Subject: Lock-seam pipe machine, 45 mm

Hello,

We build and sell sheet metal machines. Makers of roller blinds and light display stands keep asking us for a roll former that turns painted steel strip into thin round pipe with a lock seam inside, and cuts it to length. We expect to build about 20 a year and need a works cost under €60,000 each.

The pipe is 45 mm outside, from 0.5 mm prepainted strip. We want at least 170 lengths of 3 m an hour, and lengths down to 1.5 m. Length should hold within 2 mm and straightness within 1 mm per metre, with the paint unmarked.

It works indoors, one shift, 2,000 hours a year. Nothing inside the seam tooling should wear out within a year. Fitters must be able to change rolls on site without disturbing bearings or drive.

The floor space is 9.5 m by 1.3 m, not counting the cut pipe. The crane takes 3,200 kg. The run-out table receives the pipe with its centre 1,010 mm above the floor. Supplies are 400 V three-phase, fused at 25 A, and air at 6 bar. We provide the uncoiler, run-out table, control cabinet and a fence round the whole line. The drive still needs its own screen, and its frame must bear someone leaning on it with 500 N. We want emergency stops at both ends and along the rolls.

Our shop saws, cuts and folds plate, welds, turns, mills large and small work, and grinds. Nearby firms do castings, forgings, gears, heat treatment, plating, mouldings and stampings, and the usual catalogue parts come within days.

Please send us a design we can build from.

Regards,
Production manager

The designer's answer:

**What the rate asks of the saw**

170 lengths of 3 m an hour is one every 21.2 s, or 8.5 m/min. I set the line at 9.5 m/min, so a length takes 18.9 s. Stopping the mill for a 4 s cut would make that 22.9 s, which is too slow. The saw must therefore travel with the pipe.

The heaviest forming load is at the seam, where four plies are pressed flat. I allow 2.5 kN there and 500 N at an ordinary pass. Both are estimates to be tested.

**Twenty passes in 9.5 metres**

Pass 1 grips the flat strip. Passes 2 to 4 raise a plain lip on one edge and a hooked lip on the other. Passes 5 to 12 add 40 degrees of curl each, and pass 13 closes the shell. Passes 14 to 17 make the seam and 18 to 20 size the pipe. The strip is 153.5 mm wide.

Simplex 16B chain links the lower shafts. At a pitch of 15 links, 381 mm, the machine would be about 10 m long. I use 11.25 links, 285.75 mm, which gives 8.22 m. Each chain then has half a link to spare, and a tensioner takes it up.

**Rolls on free shaft ends**

Stands on both sides of the pipe would hold the shafts more stiffly, but a stand and its bearings would have to come off for every roll change. I put both stands of a pass on the chain side. Undo two ring nuts and the pair of rolls slides off.

The price is bending. At a seam pass the load is 142 mm from the near bearing, so 2,500 N × 142 mm over a section modulus of 8,600 mm³ gives 41 MPa. That is why passes 13 to 17 have 45 mm bearing seats at the roll end, where the others have 35 mm.

The rolls are D2 tool steel, turned, hardened and ground. Two screws per pass set the gap.

**Pressing a seam from inside**

A 42 mm mandrel hangs inside the pipe from a bracket upstream, where the shell is still open. Its four upper wheels hook, tilt, flatten and knurl the seam against the upper rolls. On its own, a bar nearly 1.7 m long would bend away from 2.5 kN. So a backing wheel sits under each seam wheel and passes the force through the pipe wall to the lower roll.

On a 10 mm pin, a 15 mm plain bush would see 2,500 / (10 × 15) = 17 MPa all shift, too much for sintered bronze. Six wheels get needle bearings rated at 6.8 kN: (6.8 / 2.5)^(10/3) is 28 million turns, or 3,250 h at 144 rpm. The two grooved wheels also take side thrust and run on flanged PTFE-lined bushes.

**One motor under the bed**

The 4 kW gear motor is over 830 mm long. Beside the line it would break the 1.3 m width, so it hangs across the line under the bed. It turns at 85 rpm, and 11:17 sprockets bring the rolls to 55 rpm. With a roll radius of 27.5 mm at the throat, that is 9.5 m/min.

Its 430 N m on a 45 mm sprocket radius pulls 9.5 kN, split between two chains. The one feeding 16 passes takes about 7.6 kN, an eighth of its 60 kN breaking load. The shaft it drives is 42CrMo4; the other roll shafts are C45.

Only the upper rolls of passes 13 to 20 are geared. Driving the other twelve would add 24 gears, which I leave out to save cost.

**A bed of tube**

A 40 mm plate of the bed's size would weigh 1,400 kg before it had legs. Two 120 × 120 × 6 mm box beams under a 15 mm deck weigh about 870 kg, and the beams alone are nearly four times as stiff. The bed is welded, stress relieved, then milled and tapped, so weld distortion does not reach the rail seats. The deck is 750 mm above the floor and the pipe 260 mm above the deck.

**Catching the pipe and cutting it**

A carriage dragged along by its jaws would have to be accelerated by friction on the paint. A 1 kW servo and a ball screw bring it to pipe speed first. Then a twin-rod air cylinder closes the jaws: 2 × 804 mm² × 0.6 MPa = 965 N.

Closing, cutting, lifting and opening take 4 s, in which the pipe runs 634 mm. The carriage has 756 mm forward. With a 2 s return the cycle is 6 s, or 0.95 m of pipe.

A second air cylinder swings the 250 mm blade down. It clears the pipe by 18 mm when raised and passes the far wall by 3 mm at the bottom. The blade turns at 95 rpm through a worm gear. The gear case joins oil room, motor flange and pivot arm in one piece, so I have it sand cast; one pattern and one core suit 20 a year. If air fails, a check valve holds the head up.

**Length and straightness**

A 64 mm wheel rides on the pipe and turns an encoder of 1,000 pulses, 0.2 mm each. Four grooved rollers in an exit head straighten the pipe. The head shifts sideways and up, and its turret turns to take out twist.

**Screening the chains**

A frame of 32 mm square tube and welded mesh covers the chains above the deck. A 50 × 5 mm flat runs along its top, 13 mm above the gears. Under 500 N in the middle of a 1,392 mm bay that flat alone would sag into them. With a 30 × 5 mm bar on edge beneath, it bends about 3 mm at 112 MPa, under half the steel's 235 MPa yield. On the flat's inner edge the load also twists it by about 1.5 mm, still clear of the gears.

**Making and buying**

Stands, levers and arms are cut from plate, and only working faces are milled. Shafts are turned and their seats ground. Tube and bar are sawn. Motors, cylinders, valves, guides, ball screw, chains, bearings and blade are bought.

**Order of assembly**

1. Weld, relieve, machine and paint the bed.
2. Fit stands, shafts and rolls pass by pass, then gear motor and chains.
3. Push in the mandrel from the saw end; add side rolls, exit head and measuring wheel.
4. Fit rails, screw and servo, then table, jaws and saw head.
5. Fit covers, guard, lines and stops; thread the strip.

**Check against the brief**

- Rate: met by calculation, 190 lengths of 3 m an hour against 170. That leaves about 6 minutes an hour for coil changes.
- Shortest length: met, 0.95 m against 1.5 m.
- Length within 2 mm, straightness within 1 mm per metre: to be tested.
- Unmarked paint: to be tested. The upper edge of a deep driven groove runs about 1.8 times as fast as the strip. Its flanks are relieved from 5.5 mm above the throat, but there they already run 1.2 times as fast, so some slip remains. If it marks the paint, the relief must start lower.
- Seam tooling for 2,000 h: missed by calculation. Each needle bearing has a calculated life of 3,250 h at 90% reliability, but with six of them one may fail sooner: at 2,000 h each is about 95% sure, all six only 0.95⁶ = 74%. They need a higher rating, which has to be found within the room of the 42 mm mandrel. Wear of the plain bushes, the knurl and the mandrel's walls is not known and must be tested.
- Roll change: met. The trip cord is unhooked first, and for passes 12 to 17 the mandrel must be drawn out.
- Floor space: met, 8.22 × 1.17 m within 9.5 × 1.3 m.
- Mass: met by estimate, 2,870 kg of the crane's 3,200 kg, which leaves 330 kg for lifting gear.
- Pipe centre: met, 1,010 mm.
- Supplies: met. The motors draw 8.2 + 4.5 + 3.5 = 16.2 A, or 17 A with the controls, against 25 A, and both cylinders are sized for 6 bar.
- Drive screen: missed in part. The frame bears 500 N by calculation, but it ends 10 mm above the deck. Below that, the two motor chains and their sprocket run open beside the bed and still need a cover. A finger also passes the mesh's 42 mm openings, so the fence is essential. It does not protect a fitter working inside it, so sheet steel must replace the mesh. It must also close the guard's underside, which is open to a hand along its whole length, and the 136 mm gaps between the stands, through which an arm reaches the chains from the rolls.
- Emergency stops: met, a button at each end and a trip cord along the rolls.
- Cost: not costed, so the €60,000 limit is not shown to be met. Parts and shop hours must be priced before release. Idle upper rolls, chain drive, a welded tube bed and catalogue parts serve it.

Two more weak spots remain. The overhung shafts give an estimated 0.05 mm per kN, so seam gaps must be set under load. The saw end overhangs the front legs by over 2.7 m, and its shake when the carriage reverses must be tested.

Next to be done, and not yet in the model that follows:

1. Enclose the motor's chains and sprocket below the deck.
2. Close the chain guard against hands.
3. Select stronger seam wheel bearings and work out the life of all six together.

The first two and the pricing hold up release of the whole machine, the third that of the mandrel and its wheels.

design.py (build123d, millimetres) builds the pieces and their assembly, and ends with product, the parts list, where each made piece names the folder of its shop programs. Its other words: bodies: what moves as one, the first standing still; joins: how the copies of a body hold; joints: a tree, each at 0 in the pose drawn; stops: copies that meet at the end of a range; loops: pins that close a linkage; couples: gears, screws, belts and cables; springs: their two ends; cables: drawn only; order: each copy with the way it comes from, and how far; show: about six seconds of the product at work; yearly: how many are made in a year; spec: the ratings, loads, sizes and flows of such a product; drives: what moves each axis; tools: tool points with their payload; unit: two parts of one bought reducer or screw; harnesses: wires and cables with their ends, holds and runs, cut to length; fills: oil, gas, sand, potting or vacuum in a vessel, not drawn. Part 1 of 7:

FILE: design.py
"""Lock-seam round pipe roll former with a flying saw.

x runs across the line (0 on the pipe, + to the chain side), y from the saw end to the strip entry.
Heights are given above the deck; at() adds the deck's height above the floor.
"""

import math
from contextlib import contextmanager
from functools import cache

from build123d import *


# ---------------------------------------------------------------- sizes

# Pipe and strip
PIPE_D, PIPE_Z, PIPE_END_Y = 45, 260, 165
PIPE_R = PIPE_D / 2
PASS_LINE = PIPE_Z - PIPE_R
STRIP_T, LIP, LONG_LIP, HOOK_LIP = 0.5, 4.5, 6.5, 4.5  # as the pipe closes, the hook passes 1 under the short lip
SEAM_H, SEAM_W = 3 * STRIP_T, LONG_LIP  # the seam is laid toward -x, where it folds the short lip back on its own wall
STRIP_SHIFT = SEAM_W / 2  # the strip runs so far toward -x; its edges meet beside the top, and the laid seam is centred under the rolls
SEAM_SQUEEZE, KNURL_BITE, KNURL_W = 0.05, 0.25, 3  # by which the wheels press its four plies, and the knurl dents them, with the roll gap shut
LIP_R = 1  # of the lips' bends, at the middle of the strip
ROLL_PLAY = 0.05

# Fits, on the diameter: a bearing's shaft seat over its bore; a housing under its bearing or bush, and under its dowel; a shaft under its hub
K5, N7, DOWEL_GRIP, SLIP = 0.011, 0.02, 0.02, 0.02
AXLE_GRIP = 0.03  # a hole under the h6 pin of a wheel or roller
UNDERCUT_W, UNDERCUT_DEPTH, THREAD_RELIEF = 3, 0.3, 1.15  # at ground shoulders, and where threads run out
HARD_UNDERCUT, HARD_R = 0.6, 0.5  # their depth and blend on hardened shafts
BENDING_R = 0.8  # their blend where a shaft or stud is bent
TOOLING_D = 6.5  # holes by which plates wider than the vise are screwed down

# Bed
DECK_Z, DECK_T = 750, 15
BED_LEFT, BED_RIGHT, BED_L = -183, 387, 7900
BED_MID, BED_W = (BED_LEFT + BED_RIGHT) / 2, BED_RIGHT - BED_LEFT
SHELF_LEFT, SHELF_Y = -380, (735, 1050, 1950, 2150)  # the deck widens beside the saw
BEAM, BEAM_WALL, END_T = 120, 6, 8
BED_H = DECK_T + BEAM
SAW_DECK_L = 1610  # the deck under the saw is a thicker plate, faced level with the rest in the welded bed
NOSE_T, NOSE_L = 6, 2  # its front edge stands proud of the bed's end
BEAM_Y = (NOSE_L + END_T, BED_L - END_T)
BEAM_X = (BED_LEFT + BEAM / 2, BED_RIGHT - BEAM / 2)
LEG_Y, LEG_DEPTH = (2825, 6560), 160
CROSS_Y = (600, 1250, 1950, LEG_Y[0], 3300, 4350, 5400, LEG_Y[1], 7400)
FOOT_Z, FOOT_L, FOOT_W, FOOT_H, FOOT_WALL = -650, 826, 280, 90, 10
MOUNT_X, BOSS_H = 374, 25
RISER_X, RISER_Y, RISER_H, RISER_WALL = (130, 380), (1750, 7660), 80, 10
PAD_W, PAD_T, PAD_EDGE = 30, 10, 2  # the stands lie against the raised edge of their strips
LIFT_Y, LIFT_X, LIFT_THREAD, VENT_D = (2230, 6230), -20, 24, 8  # for four eye bolts
LUG_X, LUG_T, JACK_Y, JACK_Z = 236, 12, 1648, 63
TAB_W, TAB_L, TAB_PLAY = 16, 12, 0.2  # tabs in slots of the deck locate what is welded onto it

# Mill: pass 1 is at the entry
STATIONS, PITCH, LAST_Y = 20, 285.75, 2085  # the pitch is 11.25 links of chain 16B; a tensioner takes up each chain's spare half link
PASSES = range(1, STATIONS + 1)
PASS_Y = {n: LAST_Y + (STATIONS - n) * PITCH for n in PASSES}
LIP_ANGLE = {1: 0, 2: 30, 3: 60, 4: 90}
WRAP = {n: 40 * (n - 4) for n in range(5, 13)}  # degrees of arc that the strip spans
OPEN_PASSES, ROUND_PASSES = range(1, 13), range(13, STATIONS + 1)
WIDE_PASSES = range(1, 9)
RAISED_PASSES, RAISE = range(8, 13), 10  # their upper hubs clear the rising edges
SEAM_PASSES = range(14, 18)  # hook, tilt, flatten, knurl
STOUT_PASSES = range(13, 18)  # their rolls close and seam the pipe, and sit against the shoulders of stout shafts
SIDE_PASSES = range(8, 13)  # side rolls follow these
FIN_PASS, FIN_H, FIN_PLAY, FIN_R = OPEN_PASSES[-1], 5.5, 0.2, 1.5  # a fin on this upper roll runs between the lips, and keeps the shell from rolling
LOWER_Z, UPPER_Z = 210, 310
STAND_T, STAND_W, STAND_Z, STAND_TOP, CAP_T = 25, 150, RISER_H + PAD_T, 401, 20
STAND_X = (RISER_X[0] + STAND_T / 2, RISER_X[1] - STAND_T / 2)
STAND_FOOT_W, STAND_FOOT_H, STAND_SCREW_Y, CAP_SCREW_Y = 220, 25, 93, 60
WINDOW_W, WINDOW_Z, SEAT_WEB, BLOCK_FLANGE, GAP_LIFT = 90, 258, 10, 6, 3
BUTTON_H, TEE_W, TEE_NECK = 6, 14, 10  # the T-slot for the gap screw's button
CAP_TOP, BLOCK_TOP = STAND_TOP + CAP_T, STAND_TOP - GAP_LIFT
GAP_HEAD_Z, GAP_PITCH = 452, 2
MILL_BEARING, BEARING_LIP, END_PLAY = (35, 72, 17), 4, 0.1  # 6207; its outer ring slides in an H7 seat, with play at the lip
RING_X = (RISER_X[0] + BEARING_LIP, RISER_X[1] - BEARING_LIP)  # outer faces of a shaft's bearings
SHAFT_D, SEAT_D, SHAFT_THREAD, THREAD_L = 45, 32, 30, 16
SLIP_SEAT_D = SEAT_D - SLIP  # rolls, gears and sprockets slide on
MAIN_BEARING, MAIN_D, MAIN_SEAT_D, MAIN_THREAD, MAIN_KEY_W = (45, 85, 19), 55, 42, 40, 12  # 6209 and the heavy end of the shaft that feeds passes 1 to 16
SEAM_BEARING, SEAM_SHAFT_D, SEAM_NECK_D = (45, 75, 16), 50, 44.5  # 6009 and the roll end of the stout shafts, for a seaming force of 2.5 kN
KEY_W, KEY_H, KEY_L, KEY_SUNK, KEYWAY_DEPTH, KEY_R = 10, 8, 32, 5, 3.3, 0.5  # DIN 6885
WIDE_ROLL, NARROW_ROLL, ROLL_HUB_D, RIM_R = 180, 92, 54, 2
GRIP_RISE, FLANK_OPENING = 5.5, 1.05  # a groove fits the strip so far above its throat; its faster flanks open to a wider radius
FLANK_RISE = 21  # a driven groove ends so far above its throat, as the round passes' do; higher up, idle side rolls carry the strip
GEAR_X, GEAR_W, UPPER_GEAR_END = 382, 30, 418
GEAR_MODULE, GEAR_TEETH, BACKLASH = 5, 20, 0.2  # coarse teeth stay in mesh while a gap is opened
GEAR_HUB_WALL, HUB_FILLET, GEAR_ROOT_R = 10, 1.5, 2
CHAIN_PITCH, CHAIN_ROLLER, CHAIN_INNER, CHAIN_W, CHAIN_H = 25.4, 15.88, 17.02, 32, 21  # ISO 606 16B, 60 kN
SPROCKET_X, SPROCKET_W, ROW_GAP, TOOTH_W, SPROCKET_HUB_D = 442, 70, 38, 16, 62
SMALL_TEETH, LARGE_TEETH = 11, 17  # the large wheels, behind the first three stations, keep the chains' pull down
SPROCKET_R = {teeth: CHAIN_PITCH / 2 / math.sin(math.pi / teeth) for teeth in (SMALL_TEETH, LARGE_TEETH)}
SPROCKET_MID, SPROCKET_TIP_R = SPROCKET_X + SPROCKET_W / 2, {teeth: round(r) + 5 for teeth, r in SPROCKET_R.items()}
TENSIONER_Y, TENSIONER_Z, TENSIONER_ARM_X, RIDER_H, RIDER_R = -44, 130, 424, 40, 70  # on the outer stands
LOW_RIDER, HIGH_RIDER = (100, 166), (130, 120)  # the arm's length and angle, for a slack lower and a slack upper strand

# Mill drive: the gear motor hangs between two passes and has a chain to each
DRIVE_PASS, DRIVE_CENTRES = 16, 507.5  # for chains of 54 links
DRIVE_Y = PASS_Y[DRIVE_PASS] - PITCH / 2
DRIVE_Z = LOWER_Z - math.sqrt(DRIVE_CENTRES**2 - (PITCH / 2) ** 2)
DRIVE_SHAFT_D, DRIVE_FLANGE_X, DRIVE_END_X, DRIVE_CAP_T = 40, 430, 540, 11
MOTOR_PLATE_T, DRIVE_FOOT_T, DRIVE_FOOT_X, DRIVE_KEY_W = 20, 24, (130, 355), 12
SHIM_T = 3  # more shims over the feet tighten the drive chains
DRIVE_BOLTS_X, DRIVE_BOLT_Y = (160, 330), 125
DRIVE_BOLTS = [(x, y) for x in DRIVE_BOLTS_X for y in (-DRIVE_BOLT_Y, DRIVE_BOLT_Y)]
DRIVE_SOLE_Z = -BED_H - MOTOR_PLATE_T - SHIM_T

# Side rolls, entry guide, mandrel, measuring wheel
SIDE_WRAP = {n: WRAP[n] + 20 for n in SIDE_PASSES}
PEDESTAL_H, PEDESTAL_FOOT_H, PEDESTAL_SCREW_X, SLIDER_T, SLIDER_SINK = 215, 27, 55, 18, 8
SIDE_CLAMP_X, GUIDE_CLAMP_X, GUIDE_Y, SLIDER_SLOT_X, SLIDER_TRAVEL = 102, 55, 7780, 47, 27
SIDE_THROAT, SIDE_PIN_L, SIDE_BUSH, SKIRT_D = 20, 60, (12, 18, 20, 24, 3), 26
SIDE_PIN_Z = PEDESTAL_H + SLIDER_T
SIDE_ROLL_Z, SIDE_ROLL_H = SIDE_PIN_Z + SIDE_BUSH[4], SIDE_PIN_L - 2 * SIDE_BUSH[4] - 0.2
GALLOWS_H, GALLOWS_BACK, GALLOWS_HOLES_Z, GALLOWS_SCREW_X = 400, -146, (355, 385), (-163, -85)
MANDREL_D, MANDREL_LEAD, MANDREL_GROOVE, HANGER_T, HANGER_W = 42, 3, 16, 8, 76
SEAM_GUIDE_X, SEAM_GUIDE_L, SEAM_GUIDE_TAPER, SEAM_GUIDE_MOUTH = (-2.5, 4), 80, 120, 22  # before the hook wheel the groove narrows, and holds the lips within 0.4
MANDREL_Y = PASS_Y[11] - 88  # its upstream end
HANGER_PINS_Y = (-18, -58)
SEAM_WHEEL_D, HOOK_WHEEL_D, HOOK_WHEEL_Z, KNURL_MODULE, KNURL_TEETH = 21, 20, 9.5, 0.5, 40
NEEDLE_BEARING, WHEEL_BUSH, WHEEL_PIN_L, PIN_PLAY = (10, 14, 15), (6, 8, 7, 12, 1), 28, 0.04  # HK1015; PTFE-lined bushes of the grooved wheels
GREASE_WAY_D, GREASE_MOUTH_D, GREASE_HOLE_D = 3, 5, 2
BACK_WHEEL_Z = SEAM_WHEEL_D / 2 + STRIP_T - PIPE_R
WHEEL_SPAN = PIPE_D + 2 * ROLL_PLAY - 2 * STRIP_T - SEAM_H + SEAM_SQUEEZE  # over a backing wheel and its seam wheel
SEAM_WHEEL_Z = {n: BACK_WHEEL_Z + WHEEL_SPAN - SEAM_WHEEL_D + KNURL_BITE * (n == SEAM_PASSES[-1]) for n in SEAM_PASSES} | {SEAM_PASSES[0]: HOOK_WHEEL_Z}
SEAM_PIN_D = {n: (WHEEL_BUSH if n in SEAM_PASSES[:2] else NEEDLE_BEARING)[0] for n in SEAM_PASSES}
METER_X, METER_Y, METER_REACH, METER_WHEEL_D, METER_ARM_T = -21, 1775, 85, 64, 5.8
ARM_PIN_L = 6  # the shoulders of its two screws leave the faced arm 0.2 of end play
METER_Z = PIPE_Z + PIPE_R + METER_WHEEL_D / 2
METER_LIFT = 20
SPRING_WIRE, SPRING_D, SPRING_COILS, SPRING_FREE_L, SPRING_L, SPRING_LEAN = 1.6, 12, 16.25, 45, 54, 12  # it presses the wheel on with 10 N
ANCHOR_D, ANCHOR_THREAD_L, ANCHOR_EYE, ANCHOR_Z = 5, 6, 12, 370

# Exit head
EXIT_Y, EXIT_T, EXIT_SILL_W, EXIT_SILL_H, EXIT_BOLT_X = 1640, 40, 340, 75, 70
EXIT_POST_X, EXIT_POST_W, EXIT_TOP_Z, EXIT_BAR_W, EXIT_BAR_H = 130, 30, 435, 416, 35
EXIT_PLATE_T, EXIT_PLATE_H, EXIT_GROOVE = 20, 240, 8
PLATE_SLOT_W = EXIT_PLATE_T + 0.2
EXIT_SCREW_X, SILL_SINK, SILL_SHIFT, SILL_SLOT_W = EXIT_POST_X + EXIT_GROOVE / 2, 35, 16, 14
CLEVIS_W, CLEVIS_Z, CLEVIS_TOP, LIFT_ROD_TOP = 25, 360, 398, 548
CLEVIS_THROAT = PIPE_Z + EXIT_PLATE_H / 2 - CLEVIS_Z
TURRET_D, TURRET_FLANGE, TURRET_SCREW_R = 130, 12, 74
STRAIGHT_THROAT, STRAIGHT_W, STRAIGHT_Y, ROLLER_BUSH = 14, 22, 32, (8, 12, 16)

# Mill cover and chain guard
COVER_X, COVER_Y, COVER_T, COVER_BEND, COVER_BOTTOM, COVER_SCREW_Y = (150, 378), 1900, 1.5, 2, 104, 35
COVER_FIRST, COVER_NEXT = 6, 7  # stations under the front sheet and under each further one
TUBE, TUBE_WALL, MESH_PITCH, MESH_WIRE, GUARD_BAYS = 32, 2, 45, 3, 4
GUARD_X, GUARD_Y, GUARD_Z = (421, 557), (1900, 7630), (10, 370)  # middles of the posts; ends; bottom and top
GUARD_SPAN = GUARD_Y[1] - GUARD_Y[0] - 2 * TUBE
BAY = (GUARD_SPAN + TUBE) / GUARD_BAYS
FRAME_Y = [GUARD_Y[0] + TUBE / 2 + BAY * k for k in range(GUARD_BAYS + 1)]
SIDE_MESH_X, FIRST_WIRE_X, FIRST_WIRE_Z = 566, 457, 82
GUARD_FLAT_W, GUARD_FLAT_T, GUARD_FLAT_Z = 50, 5, 378
GUARD_WEB_H = 30  # a bar on edge under the flat, from post to post, keeps it off the gears
GUARD_SCREWS_Y, GUARD_SCREW_Z = (-28, 28), 40

# Carriage axis
RAIL_X, RAIL_Y, RAIL_L, RAIL_W, RAIL_H, RAIL_SINK = 130, 67, 1500, 20, 17.5, 8.5  # profile rail 20
RAIL_SEAT, SUPPORT_SEAT = 3.5, 1  # depths of the seats of the rails, and of end blocks and servo bracket; all are milled in one set-up with the face
FREE_SLIDE = 40  # the free end block slides so far along its seat onto the screw
RAIL_HOLES = [35 + 60 * k for k in range(25)]
RUNNER_H, RUNNER_L, RUNNER_BODY_L, SIDE_SEAL_T, NIPPLE_Z, RUNNER_Y = 30, 77.5, 50.5, 1.5, 24, (973, 1300)  # square block 20
RUNNER_HOLES = [(x, y) for x in (-16, 16) for y in (-18, 18)]
SCREW_D, SCREW_LEAD, SUPPORT_Z, SCREW_Y, SCREW_L, JOURNAL_D = 25, 10, 34, 144, 1000, 20
SCREW_Z = SUPPORT_Z - SUPPORT_SEAT
SUPPORT_W, SUPPORT_EAR, SUPPORT_HOLE_X, SUPPORT_SINK = 88, 50, 35, 8.5  # BK20 and BF20
FIXED_Y, FIXED_HOLES_Y, FIXED_INNER_L, FREE_Y, FREE_T, FREE_BEARING = (-37, -2), (-10, -29), 47, SCREW_Y + SCREW_L + 6, 26, (20, 42, 12)
SERVO_Y, SERVO_SQ, SERVO_L, SERVO_PCD, SERVO_SPIGOT, SERVO_FLANGE = -14, 80, 200, 90, 70, 8  # servo 80
BRACKET_W, BRACKET_PLATE_T, BRACKET_H, BRACKET_END_Y, BRACKET_SCREWS_Y, COUPLING_Y = 90, 22, 52, 98, (28, 62), 5
BRACKET_STEP, BRACKET_STEP_Y = 1, 46
BRACKET_BAY_W, BRACKET_FLOOR, COUPLING_ROOM, BRACKET_GAP, BRACKET_SINK_D = 50, 8, 46, 0.5, 15
BRACKET_SINK, RUNNER_SINK, CLAMP_SINK = 13, 5.5, 7  # depths of counterbores
SHIELD_W, SHIELD_T, SHIELD_Y, SHIELD_Z, SHIELD_SCREW, SHIELD_LIP, SHIELD_TAB = 128, 3, -274, (-78, 84), (16, 71), 32, 26
NUT_Y, NUT_D, NUT_FLANGE, NUT_NOSE, NUT_L = 930, 40, 12, 10, 51
NUT_FLANGE_D, NUT_FLATS, NUT_PCD = 62, 48, 51  # ball nut 25, DIN 69051
HOUSING_W, HOUSING_SINK, HOUSING_HOLES = 70, 4, [(x, y) for x in (-28, 28) for y in (25, 42)]
CARRIAGE_W, CARRIAGE_Y, CARRIAGE_Z, CARRIAGE_T = 440, (908, 1340), 55, 12
STUDS = [(x, y) for x in (-128, 128) for y in (936, 1262)]
STUD_L = 230
TABLE_X, TABLE_Y, TABLE_Z, TABLE_T = (-232, 213), (910, 1400), 180, 40
BUFFER_T, BUFFERS_Y = 10, (SCREW_Y - 2, FREE_Y - FREE_T / 2)
CARRIAGE_FORWARD = NUT_Y - NUT_FLANGE - NUT_NOSE - BUFFERS_Y[0] - BUFFER_T
CARRIAGE_BACK = BUFFERS_Y[1] - BUFFER_T - NUT_Y - NUT_L

# Two flat sensors lie beside the left rail, and the carriage's vane covers each before a buffer is met
SENSOR_X, SENSOR_W, SENSOR_L, SENSOR_H = -163, 16, 44, 8
SENSOR_SCREWS_Y, SENSOR_SINK, SENSOR_GAP, OVERRUN = (-24, -36), 4, 2, 25
RUNNER_RISER_W, VANE_Y, VANE_T, VANE_SCREW_Z = 50, (915, 1312), 12, 42
VANE_SCREWS = [(y - RUNNER_Y[0], VANE_SCREW_Z) for y in RUNNER_Y]  # one in each left riser
SENSORS = [Pos(SENSOR_X, VANE_Y[0] - CARRIAGE_FORWARD + OVERRUN), Pos(SENSOR_X, VANE_Y[1] + CARRIAGE_BACK - OVERRUN) * Rot(0, 0, 180)]
HUB_Y, HUB_L, HUB_W, HUB_H, HUB_PORTS, HUB_SCREWS = 1320, 120, 30, 18, (-30, -10, 10, 30), (-50, 50)  # the reed switches' distributor

# Clamp
BLADE_Y = 1042
KERF = 2
JAW_Y, JAW_TOP, JAW_BOTTOM, JAW_W, JAW_OPEN = (-94, 72), 296, 233, 69, 3
CLAMP_STROKE, CLAMP_SPARE = 10, 2  # the jaw meets the pipe with stroke to spare
JAW_TRAVEL = CLAMP_STROKE - CLAMP_SPARE
JAW_SLOT, JAW_SLOT_Z = 4, 228
JAW_ROOM, SLOT_LEAD, SLOT_LEAD_R = 0.5, 1.5, 6  # the running pipe clears the fixed jaw until the clamp springs it over; a flare leads each cut end in
JAW_LEAD, JAW_FOOT_W, JAW_FOOT_Z, JAW_NECK_W, JAW_PLAY, JAW_RELIEF = 3, 70, (-62, -49), 50, 0.04, 1
FIXED_JAW_SCREWS = [(-40, y) for y in (-60, 45)]
JAW_GUIDE_SCREWS = [(x, y) for x in (18, 58) for y in (-52, 52)]
CLAMP_X, CLAMP_L, CLAMP_W, CLAMP_H, CLAMP_Z, CLAMP_BORE, CLAMP_RODS_Y = 160, 85, 92, 36, 245, 32, (-22, 22)
CLAMP_PORTS_X, CLAMP_SCREWS_X, CLAMP_PLATE_T = (190, 229), (178, 203), 14
CLAMP_PLATE_X = CLAMP_X - CLAMP_PLATE_T - JAW_TRAVEL + JAW_OPEN

# Saw head: its own frame has the spindle as y axis, the blade at y = 0 and x along the motor
SPINDLE_X, SPINDLE_Z, HEAD_TILT, SWING = -30, 423, 8, 19
PIVOT_X, PIVOT_Z, PIVOT_D, LUG_R, LUG_W = -227, 373, 30, 30, 45.8
HEAD_PIN, HEAD_PINS_Y, HEAD_PIN_REACH, LEVER_PIN_L = (10, 60), (-8, 8), 25, 55  # two cross pins carry the feed torque into the gear case, one the rear lever's half
BLADE_D, BLADE_T, BLADE_BORE, BLADE_TEETH, FLANGE_D, DRIVE_PIN_R = 250, 1.6, 32, 240, 72, 22.5  # saw bore 32
ARBOR_Y, ARBOR_THREAD = -6, (12, 28)
FLANGE_RELIEF_D, FLANGE_RELIEF = 58, 1  # both flanges grip the blade by their rims only
WORM_MODULE, WORM_STARTS, WHEEL_TEETH, WORM_D, WORM_Y = 2.5, 2, 30, 40, 98
LEAD_ANGLE = math.asin(WORM_STARTS * WORM_MODULE / WORM_D)
WORM_Z = round(WORM_D / 2 + WORM_MODULE * WHEEL_TEETH / 2 / math.cos(LEAD_ANGLE), 1)
WORM_LEAD, WORM_TIP_R, WORM_ROOT_R = math.pi * WORM_D * math.tan(LEAD_ANGLE), WORM_D / 2 + WORM_MODULE, WORM_D / 2 - 1.25 * WORM_MODULE
CASE_R, CASE_Y, CASE_SCREW_R, HOOD_SCREW_R = 55, (16, 150), 49, 48
SAW_MOTOR_X, SAW_MOTOR_D, SAW_MOTOR_L, COWL_L, SAW_FLANGE_T = -95, 168, 258, 64, 10
SAW_MOTOR_HOLES = [(115 / 2 * math.cos(a), 115 / 2 * math.sin(a)) for a in (math.radians(45 + 90 * k) for k in range(4))]  # IEC 90 B14
HOOD_Y, HOOD_T = -20, 1.5
HOOD_BACK_T, HOOD_LIFT = 4, 85  # the hood lifts off at this angle
HOOD_R, HOOD_INNER_R, HOOD_ARC = 143, 86, (200, 24)
HOOD_TOE_L, HOOD_INNER_TOE = 31, (89, 20, 6)
HEAD_Y = BLADE_Y + WORM_Y
POST_X, POST_T, POST_TOP, POST_Y = (-232, -172), 30, 340, (HEAD_Y - 42, HEAD_Y + 42)
POST_SCREWS_X, BLOCK_SCREW_X, BLOCK_FOOT_H = (-215, -187), -184, 20
PIVOT_BUSH = (PIVOT_D, 38, 25, 46, 4)
LEVER_Y, PLATE_T, LEVER_TIP, LEVER_ANGLE, LEVER_SCREW_R = 1060, 10, 212, 16, 24
LEVER_L, STUD_D, STUD_SPIGOT, ROD_NUT_H = 156, 25, 6, 8
BALL_BORE, BALL_D, BALL_W, EYE_D, EYE_W, ROD_END_L = 16, 28.6, 21, 38, 15, 64  # the feed cylinder's two spherical eyes
REAR_Y, REAR_LEVER_T, REAR_LEVER_R = 1198, 15, 28  # a second arm and a second lever carry the far ends of its studs
ARM_Y, ARM_FOOT_T, ARM_FOOT_W, ARM_FOOT_Z = 1083, 25, 60, (262, 337)  # the white plates that carry the feed cylinder
ARM_FOOT_OFF, ARM_FOOT_SCREWS_Z = 4, (274, 304)  # the screws come through each post, so the feet's welded faces stay free
FEED_Y, FEED_PIN = 1150, (-444, 12)
FEED_BORE, FEED_STROKE, FEED_SQ, FEED_BODY, FEED_CAP, FEED_EYE = 50, 100, 65, 206, 33, 27  # ISO 15552
LEVER_PIN = (PIVOT_X - LEVER_L * math.cos(math.radians(LEVER_ANGLE)), PIVOT_Z + LEVER_L * math.sin(math.radians(LEVER_ANGLE)))
FEED_SPAN = math.dist(FEED_PIN, LEVER_PIN)
FEED_TRAVEL = round(math.dist(FEED_PIN, tuple(Vector(PIVOT_X, PIVOT_Z) + polar(LEVER_L, 180 - LEVER_ANGLE - SWING))[:2]) - FEED_SPAN, 1)
FEED_LEAN = math.degrees(math.atan2(LEVER_PIN[0] - FEED_PIN[0], LEVER_PIN[1] - FEED_PIN[1]))
DEPTH_SCREW_X = -140
VALVE_X, VALVE_Z, VALVE_PLATE_T = -495, 105, 6
VALVE_W, VALVE_D, VALVE_H, VALVES_Y, SECOND_COIL_L = 67, 48, 35, (-36, -12), 43
VALVE_PORTS, VALVE_SUPPLY = [(x, y, VALVE_H / 2) for y in VALVES_Y for x in (-12, 12)], (-20, VALVES_Y[1], -VALVE_H / 2)
VALVE_EXHAUSTS = [(x, y, -VALVE_H / 2) for y in VALVES_Y for x in (0, 20)]  # each of the four strokes has its own throttle
VALVE_PLATE_SCREWS = [(-443, z) for z in (53, 120)]

# Emergency stops: a button at the entry, one at the saw's outfeed, and a trip cord along the open side of the rolls
STOP_X, STOP_Y, STOP_BOX, STOP_BASE_H, STOP_H, STOP_WALL, STOP_TRAVEL = 300, 7810, 68, 27, 53, 2.5, 5
STOP_SCREWS, STOP_SOCKET_L = [(-24, -24), (24, 24)], 16
SAW_STOP = Pos(BED_LEFT, 170, -DECK_T - BEAM / 2) * Rot(0, -90, -90)
CORD_Z, CORD_POST_Y, CORD_POST_W, CORD_POST_T, EYE_R = 330, 7700, 50, 15, 18
TRIP_SQ, TRIP_Y, TRIP_EYE_Y, TRIP_TRAVEL, TRIP_SCREWS_Z = 30, (-60, 40), 105, 8, (-10, 10)

# Saddles for cable ties, each in the frame of the piece that carries it
SADDLE_L, SADDLE_H, SADDLE_T, SADDLE_FOOT, SADDLE_SCREW_X = 24, 14, 5, 4, 18
BEAM_SADDLE_X, BEAM_SADDLES = -37, [(0, 60), (0, 800), (0, 1598), (1, 1755)]  # (beam, y)
DECK_SADDLES = [Pos(SHELF_LEFT + 60, 1598, 0) * Rot(180, 0, 0), Pos(-208, 1538, 0) * Rot(180, 0, 42)]
RISER_SADDLE = Pos(RISER_X[1], 1797, 45) * Rot(-13, 0, 0) * Rot(0, -90, 0)
SILL_SADDLE = Pos(160, -4, EXIT_SILL_H) * Rot(180, 0, -90)
ARM_SADDLE = Pos(54, 0, 230) * Rot(0, -12, 0) * Rot(-90, 0, 0)
VALVE_SADDLE = Pos(-8, VALVE_PLATE_T, 20) * Rot(0, -35, 0) * Rot(90, 0, 0)
PLATE_SADDLE = Pos(100, 80, CARRIAGE_T) * Rot(180, 0, 20)
TABLE_SADDLES = [Pos(172, 165, 0) * Rot(180, 0, 85), *[Pos(x, TABLE_Y[1] - BLADE_Y, -TABLE_T / 2) * Rot(90, 0, 0) for x in (80, -215)]]

# Under the bed: a bar that the lines are tied to, and the panel where the cabinet's cables and the shop's air plug in
BAR_X, BAR_Y, BAR_T, BAR_TIES_Y = (60, 166), (300, 2885), 3, (350, 750, 1100, 1560, 2270, 2620)
BAR_LANES = [BAR_X[0] + 7.5 + 13 * k for k in range(8)]
PANEL_Y, PANEL_Z, PANEL_T = (1660, 2070), (-445, -60), 6
PANEL_X, SOCKETS_Y = BED_LEFT - PANEL_T, [1820 + 55 * k for k in range(4)]
SOCKETS = {23: [(y, -205) for y in SOCKETS_Y], 12: [(y, z) for z in (-265, -325) for y in SOCKETS_Y]}
SOCKET_SIZES = {23: (25, 24), 12: (16, 18)}  # plug: thread in the panel, reach to each side
AIR_UNIT_Y, AIR_UNIT_Z, AIR_UNIT_L, AIR_UNIT_OFF, AIR_UNIT_HOLES = 1720, -400, 94, 30, (-24, 24)  # its dump valve and the shop's hose lie below the sockets
PANEL_EARTH, BEAM_EARTH, CARRIAGE_EARTH, RING_T = (2040, -235), (42, 778), (25, -26), 1  # the earth screws, and the terminals under them
MOTOR_BOX_X, MOTOR_BOX_Y, MOTOR_Z, MOTOR_STUDS = (-40, 70), (-175, -112), -12, {"U": -35, "V": -21, "W": -7, "PE": 7, "B1": 21, "B2": 35}  # the gear motor's terminal box

# Fasteners: across flats and head or nut height
CAP_HEAD = {3: 5.5, 4: 7, 5: 8.5, 6: 10, 8: 13, 10: 16, 12: 18}
SOCKET = {3: 2.5, 4: 3, 5: 4, 6: 5, 8: 6, 10: 8, 12: 10}
FLATS = {6: 10, 8: 13, 10: 16, 12: 18, 16: 24, 20: 30}
BOLT_HEAD = {6: 4, 8: 5.3, 10: 6.4, 12: 7.5, 16: 10}
NUT_H = {8: 6.8, 10: 8.4, 12: 10.8, 16: 14.8}
FLANGE_NUTS = {12: 26, 16: 34.5}
CLEAR = {3: 3.4, 4: 4.5, 5: 5.5, 6: 6.6, 8: 9, 10: 11, 12: 13.5, 16: 17.5}
COARSE = {3: 0.5, 4: 0.7, 5: 0.8, 6: 1, 8: 1.25, 10: 1.5, 12: 1.75, 16: 2, 20: 2.5, 24: 3}
RING_NUTS = {20: (1, 32, 10), 25: (1.5, 38, 10), 30: (1.5, 45, 12), 40: (1.5, 58, 14)}  # pitch, outside, width
SUNK_M10 = (18, 11)  # counterbore
CIRCLIP_SIZES = {62: (65, 2.15, 2), 47: (49.5, 1.85, 1.75)}  # DIN 472; bore: groove's diameter and width, thickness
G18, G14, TUBE_STOP = 9.73, 13.16, 4
BANJO_Z, BANJO_STOP, BANJO_TURNS, PILOT_Z, PILOT_STOP = 14, 12, (20, 70), 38, 12  # the feed cylinder's tee, and the pilot check valve that it works

# ---------------------------------------------------------------- features

X, Y, Z = Vector(1, 0, 0), Vector(0, 1, 0), Vector(0, 0, 1)
CUT = Mode.SUBTRACT
BASE = (Align.CENTER, Align.CENTER, Align.MIN)


def polar(r, degrees):
    return (r * math.cos(math.radians(degrees)), r * math.sin(math.radians(degrees)))


def circle_of(r, count, start=0):
    return [polar(r, start + 360 * k / count) for k in range(count)]


def both(size):
    return (-size / 2, size / 2)


def mirrored(half):
    """A whole outline from its right half."""
    return [*half, *((-p[0], *p[1:]) for p in reversed(half))]


def block(x, y, z, mode=Mode.ADD):
    with Locations((sum(x) / 2, sum(y) / 2, sum(z) / 2)):
        Box(abs(x[1] - x[0]), abs(y[1] - y[0]), abs(z[1] - z[0]), mode=mode)


def boss(starts, way, d, length, mode=Mode.ADD):
    with Locations(*[Plane(p, z_dir=way) for p in starts]):
        Cylinder(d / 2, length, align=BASE, mode=mode)


def drill(starts, way, d, depth, counterbore=None, pointed=False):
    boss(starts, way, d, depth, CUT)
    if counterbore:
        boss(starts, way, *counterbore, CUT)
    if pointed:  # a drill point of 140 degrees
        with Locations(*[Plane(Vector(p) + way * depth, z_dir=way) for p in starts]):
            Cone(d / 2, 0, 0.18 * d, align=BASE, mode=CUT)


def core_size(d, pitch=None):
    return round(d - (pitch or COARSE[d]), 1)


def tap_blind(starts, way, d, depth, pitch=None, pointed=False):
    """A blind thread; its core is drilled three pitches deeper."""
    drill(starts, way, core_size(d, pitch), depth + 3 * (pitch or COARSE[d]), (d, depth), pointed)


def lead_in(starts, way, d, size):
    """Chamfers the mouths of bores."""
    with Locations(*[Plane(p, z_dir=way) for p in starts]):
        Cone(d / 2 + size, d / 2 - size, 2 * size, align=BASE, mode=CUT)


def saddle_holes(places, wall=None):
    """The thread for each saddle's screw, through a wall or blind."""
    for place in places:
        seat = Plane(place * Pos(SADDLE_SCREW_X, 0, 0))
        if wall:
            drill([seat.origin], seat.z_dir, 5, wall)
        else:
            tap_blind([seat.origin], seat.z_dir, 5, 10)


def sketch_of(points, plane):
    """A closed outline. (u, v) is a corner, (u, v, r) a rounded one, (u, v, "arc") a point on an arc between its neighbours."""
    with BuildSketch(plane) as sketch:
        with BuildLine():
            for k, p in enumerate(points):
                q, after = points[(k + 1) % len(points)], points[(k + 2) % len(points)]
                if q[-1] == "arc":
                    ThreePointArc(p[:2], q[:2], after[:2])
                elif p[-1] != "arc":
                    Line(p[:2], q[:2])
        make_face()
        for p in points:
            if len(p) == 3 and p[2] != "arc":
                fillet(sketch.vertices().sort_by_distance(p[:2])[0], p[2])
    return sketch.sketch


def across(way, start):
    """The sketch plane square to an axis: (y, z) across X, (x, z) across Y, (x, y) across Z."""
    return Plane.YZ.offset(start) if way == X else Plane.XZ.offset(-start) if way == Y else Plane.XY.offset(start)


def prism(points, way, span, mode=Mode.ADD):
    extrude(sketch_of(points, across(way, span[0])), amount=span[1] - span[0], dir=way, mode=mode)


def turned(points, way=Z, mode=Mode.ADD):
    """Revolves an outline of (place along the axis, radius) about that axis."""
    plane = Plane.XY if way == X else Plane.YZ if way == Y else Plane.ZX
    revolve(sketch_of(points, plane), Axis((0, 0, 0), way), mode=mode)


def stepped(start, steps, way=Z, lead=0.5, shoulders=0):
    """A solid shaft from (diameter, end) steps, chamfered by lead at its ends and by shoulders at each step."""
    first, (last, end) = steps[0][0] / 2, (steps[-1][0] / 2, steps[-1][1])
    line = []
    for (d, here), (next_d, _) in zip(steps, steps[1:]):
        a, b = d / 2, next_d / 2
        if not shoulders:
            line += [(here, a), (here, b)]
        elif a < b:
            line += [(here, a), (here, b - shoulders), (here + shoulders, b)]
        else:
            line += [(here - shoulders, a), (here, a - shoulders), (here, b)]
    turned([(start, 0), (start, first - lead), (start + lead, first), *line, (end - lead, last), (end, last - lead), (end, 0)], way)


def undercut(d, shoulder, side, way, depth=UNDERCUT_DEPTH, r=0):
    """A groove in the diameter d, on one side (-1 or 1) of a shoulder, to which a radius r blends it."""
    floor, edge = d / 2 - depth, shoulder + side * (UNDERCUT_W + r)
    turned([(shoulder, floor), (shoulder, d / 2 + 0.1), (edge, d / 2 + 0.1), (edge, floor)], way, CUT)
    if r:
        turned([(shoulder, floor, r), (edge, floor), (shoulder - side, floor - 2), (shoulder, floor + 1.25 * r)], way)


def through_bore(d, span, way=Z, lead=0.5):
    """A bore on the axis with a lead-in at both mouths."""
    drill([way * span[0]], way, d, span[1] - span[0])
    lead_in([way * span[0]], way, d, lead)
    lead_in([way * span[1]], -way, d, lead)


def slot(start, way, along, length, width, depth, mode=CUT):
    with BuildSketch(Plane(start, x_dir=along, z_dir=way)) as sketch:
        SlotOverall(length, width)
    extrude(sketch.sketch, amount=depth, mode=mode)


def hexagon(flats, span, mode=Mode.ADD):
    prism(circle_of(flats / math.sqrt(3), 6), Z, span, mode)


def hex_head(flats, span):
    """A hexagon with its corners turned off at both faces."""
    r, (a, b), c = flats / 2, span, 0.06 * flats
    with BuildPart() as head:
        hexagon(flats, span)
        turned([(a, 0), (a, 0.98 * r), (a + c, 1.17 * r), (b - c, 1.17 * r), (b, 0.98 * r), (b, 0)], mode=Mode.INTERSECT)
    add(head.part)


def screw_heads(seats, way, d):
    """The heads of a bought unit's own cap screws."""
    boss(seats, way, CAP_HEAD[d], d)
    with BuildSketch(*[Plane(Vector(seat) + way * d, z_dir=-way) for seat in seats]) as sockets:
        RegularPolygon(SOCKET[d] / 2, 6, major_radius=False)
    extrude(sockets.sketch, amount=d / 2, mode=CUT)


def keyway(d, width, span, way=X):
    """A DIN 6885 keyway toward +z in a bore."""
    prism(mirrored([(width / 2, 0), (width / 2, d / 2 + KEYWAY_DEPTH, KEY_R)]), way, span, CUT)


def keyed_bore(span, d=SEAT_D, key_width=KEY_W):
    through_bore(d, span, X, 1)
    keyway(d, key_width, span)


def gear_outline(module, teeth, backlash, helix=0.0, root_r=0):
    """Involute teeth of 20 degrees, one of them on the first axis. With root_r they flare into a rounded root, as the hob leaves it."""
    pitch = module * teeth / 2 / math.cos(helix)
    base = pitch * math.cos(math.atan(math.tan(math.radians(20)) / math.cos(helix)))
    root, tip = pitch - 1.25 * module, pitch + module

    def involute(r):
        return math.tan(math.acos(min(1, base / r))) - math.acos(min(1, base / r))

    def flank(r, k, side):
        half = math.pi / 2 / teeth - backlash / 2 / pitch + involute(pitch) - involute(r) + (r == root) * root_r / 4 / root
        return polar(r, 360 * k / teeth + side * math.degrees(half))

    foot, blend = pitch - 0.75 * module, [root_r] * bool(root_r)
    return [p for k in range(teeth) for p in ((*flank(root, k, -1), *blend), flank(foot, k, -1), (*flank(pitch, k, -1), "arc"), flank(tip, k, -1),
                                              flank(tip, k, 1), (*flank(pitch, k, 1), "arc"), flank(foot, k, 1), (*flank(root, k, 1), *blend))]


def box_tube(w, h, wall, way, span):
    for inset, r, mode in ((0, 1.5 * wall, Mode.ADD), (wall, 0.5 * wall, CUT)):
        prism(mirrored([(w / 2 - inset, inset - h / 2, r), (w / 2 - inset, h / 2 - inset, r)]), way, span, mode)


def channel(w, h, wall, way, span):
    """A channel with its web on top, at height 0."""
    prism(mirrored([(w / 2, 0), (w / 2, -h), (w / 2 - wall, -h), (w / 2 - wall, -wall)]), way, span)


def grease_nipple(start, way, bend, neck):
    """The angled cone head DIN 71412 that a guide or nut comes with: it stands out along way, and its head points along bend."""
    knee = Vector(start) + way * 6
    boss([Vector(start) - way * neck], way, 6, neck + 2)
    with Locations(Plane(knee, x_dir=bend.cross(way), z_dir=way)):
        Box(9, 9, 10)
    with BuildPart() as head:
        turned([(0, 0), (0, 3), (6.5, 3), (7.9, 2.4), (9.3, 2.4), (10.3, 3.25), (11.5, 3.25), (14, 1.6), (14, 0)])
    add(head.part.moved(Plane(knee, z_dir=bend).location))


# ---------------------------------------------------------------- standard parts


@cache
def make_cap_screw(d, length):  # ISO 4762
    with BuildPart() as screw:
        stepped(-length, [(d, 0), (CAP_HEAD[d], d)])
        hexagon(SOCKET[d], (0.45 * d, d), CUT)
    return screw.part


@cache
def make_button_screw(d, length):  # ISO 7380
    with BuildPart() as screw:
        turned([(-length, 0), (-length, d / 2), (0, d / 2), (0, 0.875 * d), (0.1 * d, 0.875 * d), (0.38 * d, 0.68 * d, "arc"), (0.55 * d, 0.42 * d), (0.55 * d, 0)])
        hexagon(d - 2, (0.15 * d, d), CUT)
    return screw.part


@cache
def make_hex_bolt(d, length):  # ISO 4017
    with BuildPart() as bolt:
        stepped(-length, [(d, 1)])
        hex_head(FLATS[d], (0, BOLT_HEAD[d]))
    return bolt.part


def make_earth_screw():  # M6x8 with a captive toothed lock washer
    with BuildPart() as screw:
        stepped(-8, [(6, 2)])
        prism([polar(r, 45 * k + side * 12) for k in range(8) for r, side in ((4.4, -1), (5.5, -1), (5.5, 1), (4.4, 1))], Z, (0, 1))
        hex_head(FLATS[6], (1, 5))
    return screw.part


@cache
def make_nut(d, thin=False):  # ISO 4032, ISO 4035
    with BuildPart() as nut:
        hex_head(FLATS[d], (0, d / 2 if thin else NUT_H[d]))
        drill([(0, 0, 0)], Z, d, d)
    return nut.part


def make_flange_nut(d):  # DIN 6923
    rim = FLANGE_NUTS[d] / 2
    with BuildPart() as nut:
        hex_head(FLATS[d], (0, d))
        turned([(0, 0), (0, rim), (0.15 * d, rim), (0.3 * d, 0.49 * FLATS[d]), (0.3 * d, 0)])
        drill([(0, 0, 0)], Z, d, d)
    return nut.part


def make_set_screw(d, length):  # ISO 4026
    with BuildPart() as screw:
        stepped(-length, [(d, 0)], lead=0.3)
        hexagon(d / 2, (-d / 2, 0), CUT)
    return screw.part


def make_threaded_rod(d, length):
    with BuildPart() as rod:
        stepped(-length, [(d, 0)])
    return rod.part


def make_dowel(d, length):  # ISO 8734
    with BuildPart() as pin:
        stepped(0, [(d, length)])
    return pin.part


def make_pull_dowel(d, length):  # ISO 8735; a screw M6 in its end draws it out of a blind hole
    with BuildPart() as pin:
        stepped(0, [(d, length)])
        drill([Z * length], -Z, core_size(6), 16)
    return pin.part


def make_shoulder_screw(length):  # ISO 7379, shoulder 12, M10
    with BuildPart() as screw:
        stepped(-16, [(10, 0), (11.96, length), (18, length + 8)])
        hexagon(6, (length + 3, length + 8), CUT)
    return screw.part


@cache
def make_ring(bore, outside, length):
    with BuildPart() as ring:
        turned([(0, bore / 2), (0, outside / 2), (length, outside / 2), (length, bore / 2)])
    return ring.part


def raceway(bore, outside, width, play=0):
    """The outside of a ball bearing's inner ring."""
    land, middle, half = bore / 2 + 0.16 * (outside - bore) + play, width / 2, 0.12 * (outside - bore)
    return [(0, land), (middle - half, land), (middle, land - half / 2, "arc"), (middle + half, land), (width, land)]


def make_inner_ring(bore, outside, width):
    with BuildPart() as ring:
        turned([(width, bore / 2), (0, bore / 2), *raceway(bore, outside, width)])
    return ring.part


def make_outer_ring(bore, outside, width):
    with BuildPart() as ring:
        turned([(width, outside / 2), (0, outside / 2), *raceway(bore, outside, width, 0.03)])
    return ring.part


def make_flanged_bush(bore, outside, length, flange, flange_t):
    with BuildPart() as bush:
        turned([(0, bore / 2), (0, flange / 2), (flange_t, flange / 2), (flange_t, outside / 2), (length, outside / 2), (length, bore / 2)])
    return bush.part


def make_pin_bearing(bore, outside, length, *flange):
    return make_flanged_bush(bore + PIN_PLAY, outside, length, *flange) if flange else make_ring(bore + PIN_PLAY, outside, length)


def make_ring_nut(d):
    _, outside, width = RING_NUTS[d]
    with BuildPart() as nut:
        stepped(0, [(outside, width)], lead=1.5)
        drill([(0, 0, 0)], Z, d, width)
        with PolarLocations(outside / 2, 4):
            Box(4, 5, width, align=BASE, mode=CUT)
    return nut.part


def make_key(width, height, length):  # DIN 6885 A
    with BuildPart() as key:
        slot((0, 0, 0), Z, X, length, width, height, Mode.ADD)
        chamfer(key.faces().filter_by(Axis.Z).edges(), KEY_R)
    return key.part


def make_lip_seal(shaft, outside):  # DIN 3760 A, 7 wide
    a, b = shaft / 2, outside / 2
    with BuildPart() as seal:
        turned([(0, a + 1), (0, b), (7, b), (7, b - 1.5), (2, b - 1.5), (2, a + 2.5), (6, a + 2), (6, a), (4, a)])
    return seal.part


def make_sealing_cap(d):
    with BuildPart() as cap:
        stepped(-7, [(d, 0)])
        drill([(0, 0, -7)], Z, d - 4, 5)
    return cap.part


def make_circlip(bore):  # DIN 472
    (groove, _, thick), r = CIRCLIP_SIZES[bore], bore / 2
    with BuildPart() as clip:
        boss([(0, 0, 0)], Z, groove, thick)
        drill([(0, -1, 0)], Z, bore - 6, thick)
        block(both(20), (1.5 - r, 6.5 - r), (0, thick))
        block(both(8), (-groove, 0), (0, thick), CUT)
        drill([(x, 3.5 - r, 0) for x in both(14)], Z, 2.5, thick)
    return clip.part


def make_shaft_circlip():  # DIN 471, 20 x 1.2
    with BuildPart() as clip:
        boss([(0, 0.5, 0)], Z, 23.2, 1.2)
        block(both(11.6), (-13, -6), (0, 1.2))
        drill([(0, 0, 0)], Z, JOURNAL_D - 1, 1.2)
        block(both(3.6), (-14, 0), (0, 1.2), CUT)
        drill([(x, -11, 0) for x in both(7.6)], Z, 2, 1.2)
    return clip.part


def make_o_ring(bore, cord):
    with BuildPart() as ring:
        Torus((bore + cord) / 2, cord / 2)
    return ring.part


def make_rod_nut(d, flats, height):
    with BuildPart() as nut:
        hex_head(flats, (0, height))
        drill([(0, 0, 0)], Z, d, height)
    return nut.part


def make_push_in_fitting(thread):  # for tube 10
    with BuildPart() as fitting:
        stepped(-6, [(thread, 0), (16.5, 18), (13, 20), (16, 22)])
        hexagon(17, (0, 6))
        drill([(0, 0, 22)], -Z, 5, 28, (10.2, 22 - TUBE_STOP))
    return fitting.part


def make_banjo(turn):  # G1/4; its ring for tube 10 is swivelled by turn from its elbow for tube 4
    way = X.rotate(Axis.Z, turn)
    with BuildPart() as banjo:
        stepped(-6, [(G14, 0), (20, 24), (12, PILOT_Z + 7)])
        hexagon(17, (24, 30))
        boss([Z * BANJO_Z], way, 16, BANJO_STOP + 18)
        boss([Z * PILOT_Z], X, 10, PILOT_STOP + 13)
        drill([Z * -6], Z, 6, PILOT_Z + 8)
        drill([Z * BANJO_Z + way * (BANJO_STOP + 18)], -way, 5, BANJO_STOP + 18, (10.2, 18))
        drill([(PILOT_STOP + 13, 0, PILOT_Z)], -X, 2.5, PILOT_STOP + 13, (4.2, 13))
    return banjo.part


# ---------------------------------------------------------------- bed


def deck_seat(x, width, span):
    """What is screwed onto it lies against its left edge"""
    left, ends = x - width / 2, (span[0] - 6, span[1] + 6)
    return [(left, ends[0], 6), (left + width + 1, ends[0], 6), (left + width + 1, ends[1], 6), (left, ends[1], 6)]


# (outline, depth)
DECK_SEATS = [*[(deck_seat(x, RAIL_W, (RAIL_Y, RAIL_Y + RAIL_L)), RAIL_SEAT) for x in (-RAIL_X, RAIL_X)], (deck_seat(0, BRACKET_W, (SERVO_Y, BRACKET_END_Y)), SUPPORT_SEAT),
              *[(deck_seat(0, SUPPORT_W, span), SUPPORT_SEAT) for span in ([SCREW_Y + y for y in FIXED_Y], (FREE_Y - FREE_T / 2, FREE_Y + FREE_T / 2 + FREE_SLIDE))]]

SAW_DECK = [(BED_LEFT, 0), (BED_RIGHT, 0), (BED_RIGHT, SAW_DECK_L), (SHELF_LEFT, SAW_DECK_L), (SHELF_LEFT, SHELF_Y[1]), (BED_LEFT, SHELF_Y[0])]


def make_saw_deck():
    sides = (-1, 1)
    with BuildPart() as deck:
        prism(SAW_DECK, Z, (-DECK_T, 0))
        block((BED_LEFT, BED_RIGHT), (0, NOSE_L), (-DECK_T, -NOSE_T), CUT)
        for seat, depth in DECK_SEATS:
            prism(seat, Z, (-depth, 0), CUT)
        drill([(s * RAIL_X, RAIL_Y + y, 0) for s in sides for y in RAIL_HOLES], -Z, 5, DECK_T)  # rail bed 20
        drill([(s * SUPPORT_HOLE_X, y, 0) for s in sides for y in (*BRACKET_SCREWS_Y, *(SCREW_Y + y for y in FIXED_HOLES_Y), FREE_Y)], -Z, 8, DECK_T)  # BK 20 and BF 20 base
        drill([(place * Pos(0, y)).position for place in SENSORS for y in SENSOR_SCREWS_Y], -Z, 3, DECK_T)
        saddle_holes(DECK_SADDLES, DECK_T)
    return deck.part


def make_deck():
    with BuildPart() as deck:
        prism([(SHELF_LEFT, SAW_DECK_L), (BED_RIGHT, SAW_DECK_L), (BED_RIGHT, BED_L), (BED_LEFT, BED_L), (BED_LEFT, SHELF_Y[3]), (SHELF_LEFT, SHELF_Y[2])], Z, (-DECK_T, 0))
        drill([(LIFT_X, y, 0) for y in LIFT_Y], -Z, LIFT_THREAD, DECK_T)
        drill([(s * EXIT_BOLT_X, EXIT_Y, 0) for s in (-1, 1)] + [(x, y, 0) for x, y in PEDESTAL_SCREWS + GALLOWS_SCREWS], -Z, 12, DECK_T)
        drill([(STOP_X + x, STOP_Y + y, 0) for x, y in STOP_SCREWS], -Z, 4, DECK_T)
        for x, y, thick in ((LUG_X, JACK_Y, LUG_T), (-LUG_X - LUG_T, JACK_Y, LUG_T), (CORD_EYES[0][0], CORD_POST_Y, CORD_POST_T)):
            block((x - TAB_PLAY, x + thick + TAB_PLAY), [y + v for v in both(TAB_W + 2 * TAB_PLAY)], (-DECK_T, 0), CUT)
    return deck.part


def make_beam():
    start, end = BEAM_Y
    with BuildPart() as beam:
        box_tube(BEAM, BEAM, BEAM_WALL, Y, (0, end - start))
        saddle_holes([Pos(BEAM_SADDLE_X, y - start, -BEAM / 2) for _, y in BEAM_SADDLES], BEAM_WALL)
        drill([(BEAM_EARTH[0], BEAM_EARTH[1] - start, -BEAM / 2)], Z, 6, BEAM_WALL)
        drill([(Pos(-BEAM_X[0], -start, DECK_T + BEAM / 2) * SAW_STOP * Pos(x, y)).position for x, y in STOP_SCREWS], X, 4, BEAM_WALL)
    return beam.part


def make_cross_member():
    with BuildPart() as member:
        box_tube(BEAM, BEAM, BEAM_WALL, X, both(BED_W - 2 * BEAM))
        drill([(0, 0, -BEAM / 2)], Z, VENT_D, BEAM_WALL)
    return member.part


def make_bed_end():
    with BuildPart() as end:
        Box(BED_W, END_T, BEAM)
    return end.part


def make_leg():
    with BuildPart() as leg:
        box_tube(BEAM, LEG_DEPTH, BEAM_WALL, Z, (0, -FOOT_Z - BED_H))
        drill([(0, LEG_DEPTH / 2, 30)], -Y, VENT_D, BEAM_WALL)
    return leg.part


def make_foot():
    with BuildPart() as foot:
        channel(FOOT_W, FOOT_H, FOOT_WALL, X, both(FOOT_L))
        drill([(x, 0, 0) for x in (-MOUNT_X, MOUNT_X)], -Z, 22, FOOT_WALL)
    return foot.part


def weld_boss(thread):
    with BuildPart() as nut:
        stepped(0, [(60, BOSS_H)], lead=1)
        drill([(0, 0, 0)], Z, thread, BOSS_H)
    return nut.part


def make_foot_boss():
    return weld_boss(20)


def make_lifting_boss():
    return weld_boss(LIFT_THREAD)


def make_levelling_mount():
    top, boss_face = DECK_Z + FOOT_Z + 45, DECK_Z + FOOT_Z - FOOT_WALL - BOSS_H
    with BuildPart() as mount:
        turned([(0, 0), (0, 60), (22, 60, 6), (36, 22), (36, 10), (top - 12, 10), (top - 12, 0)])
        hexagon(13, (top - 12, top))
        hex_head(FLATS[20], (boss_face - 10, boss_face))  # its lock nut
    return mount.part


def stand_screws_y():
    return [y + s * STAND_SCREW_Y for y in PASS_Y.values() for s in (-1, 1)]


def make_riser():
    width, start = RISER_X[1] - RISER_X[0], RISER_Y[0] + END_T
    with BuildPart() as riser:
        channel(width, RISER_H, RISER_WALL, Y, (0, RISER_Y[1] - END_T - start))
        tap_blind([(x, y - start, 0) for x in both(width - STAND_T) for y in stand_screws_y()], -Z, 12, RISER_WALL + 4)  # tapped with the strips
        drill([(0, y - start, 0) for y in LIFT_Y], -Z, LIFT_THREAD, RISER_WALL)
        drill([(width / 2, y + v - start, GUARD_SCREW_Z - RISER_H) for y in FRAME_Y for v in GUARD_SCREWS_Y], -X, 10, RISER_WALL)
        saddle_holes([Pos(-sum(RISER_X) / 2, -start, -RISER_H) * RISER_SADDLE], RISER_WALL)
    return riser.part


def make_riser_end():
    with BuildPart() as end:
        Box(RISER_X[1] - RISER_X[0], END_T, RISER_H, align=BASE)
    return end.part


def make_stand_strip():
    edge, back = STAND_T / 2, PAD_W - STAND_T / 2
    with BuildPart() as strip:
        prism([(-edge, 0), (back, 0), (back, PAD_T + PAD_EDGE), (edge, PAD_T + PAD_EDGE), (edge, PAD_T), (-edge, PAD_T)], Y, (0, RISER_Y[1] - RISER_Y[0]))
        drill([(0, y - RISER_Y[0], 0) for y in stand_screws_y()], Z, 12, PAD_T)
    return strip.part


def make_outer_stand_strip():
    with BuildPart() as strip:
        add(make_stand_strip())
        mirror(about=Plane.YZ, mode=Mode.REPLACE)
    return strip.part


def make_jack_lug():
    with BuildPart() as lug:
        prism(mirrored([(TAB_W / 2, -TAB_L), (TAB_W / 2, 0), (20, 0), (20, JACK_Z + 19, 8)]), X, (0, LUG_T))
        drill([(0, 0, JACK_Z)], X, 12, LUG_T)
    return lug.part


def make_motor_plate():
    with BuildPart() as plate:
        block((BEAM_X[0], BED_RIGHT - 15), both(300), (-MOTOR_PLATE_T, 0))
        drill([(x, y, 0) for x, y in DRIVE_BOLTS], -Z, 16, MOTOR_PLATE_T)
    return plate.part


def make_motor_shim():  # it slides in round the loosened bolts
    with BuildPart() as shim:
        block(DRIVE_FOOT_X, (-30, 20), (0, SHIM_T))
        fillet(shim.edges().filter_by(Axis.Z), 3)
        for x in DRIVE_BOLTS_X:
            slot((x, 15, 0), Z, Y, 48, 18, SHIM_T)
    return shim.part


# ---------------------------------------------------------------- mill stands and shafts


def bearing_seat(face_x, z, d):
    """Housing seat 6207, 6009 or 6209, open toward +x, with a lip behind the outer ring."""
    depth = face_x + STAND_T / 2
    drill([(face_x, 0, z)], -X, d - 2 * BEARING_LIP, depth, (d, depth - BEARING_LIP + END_PLAY))
    lead_in([(face_x, 0, z)], -X, d, 1)
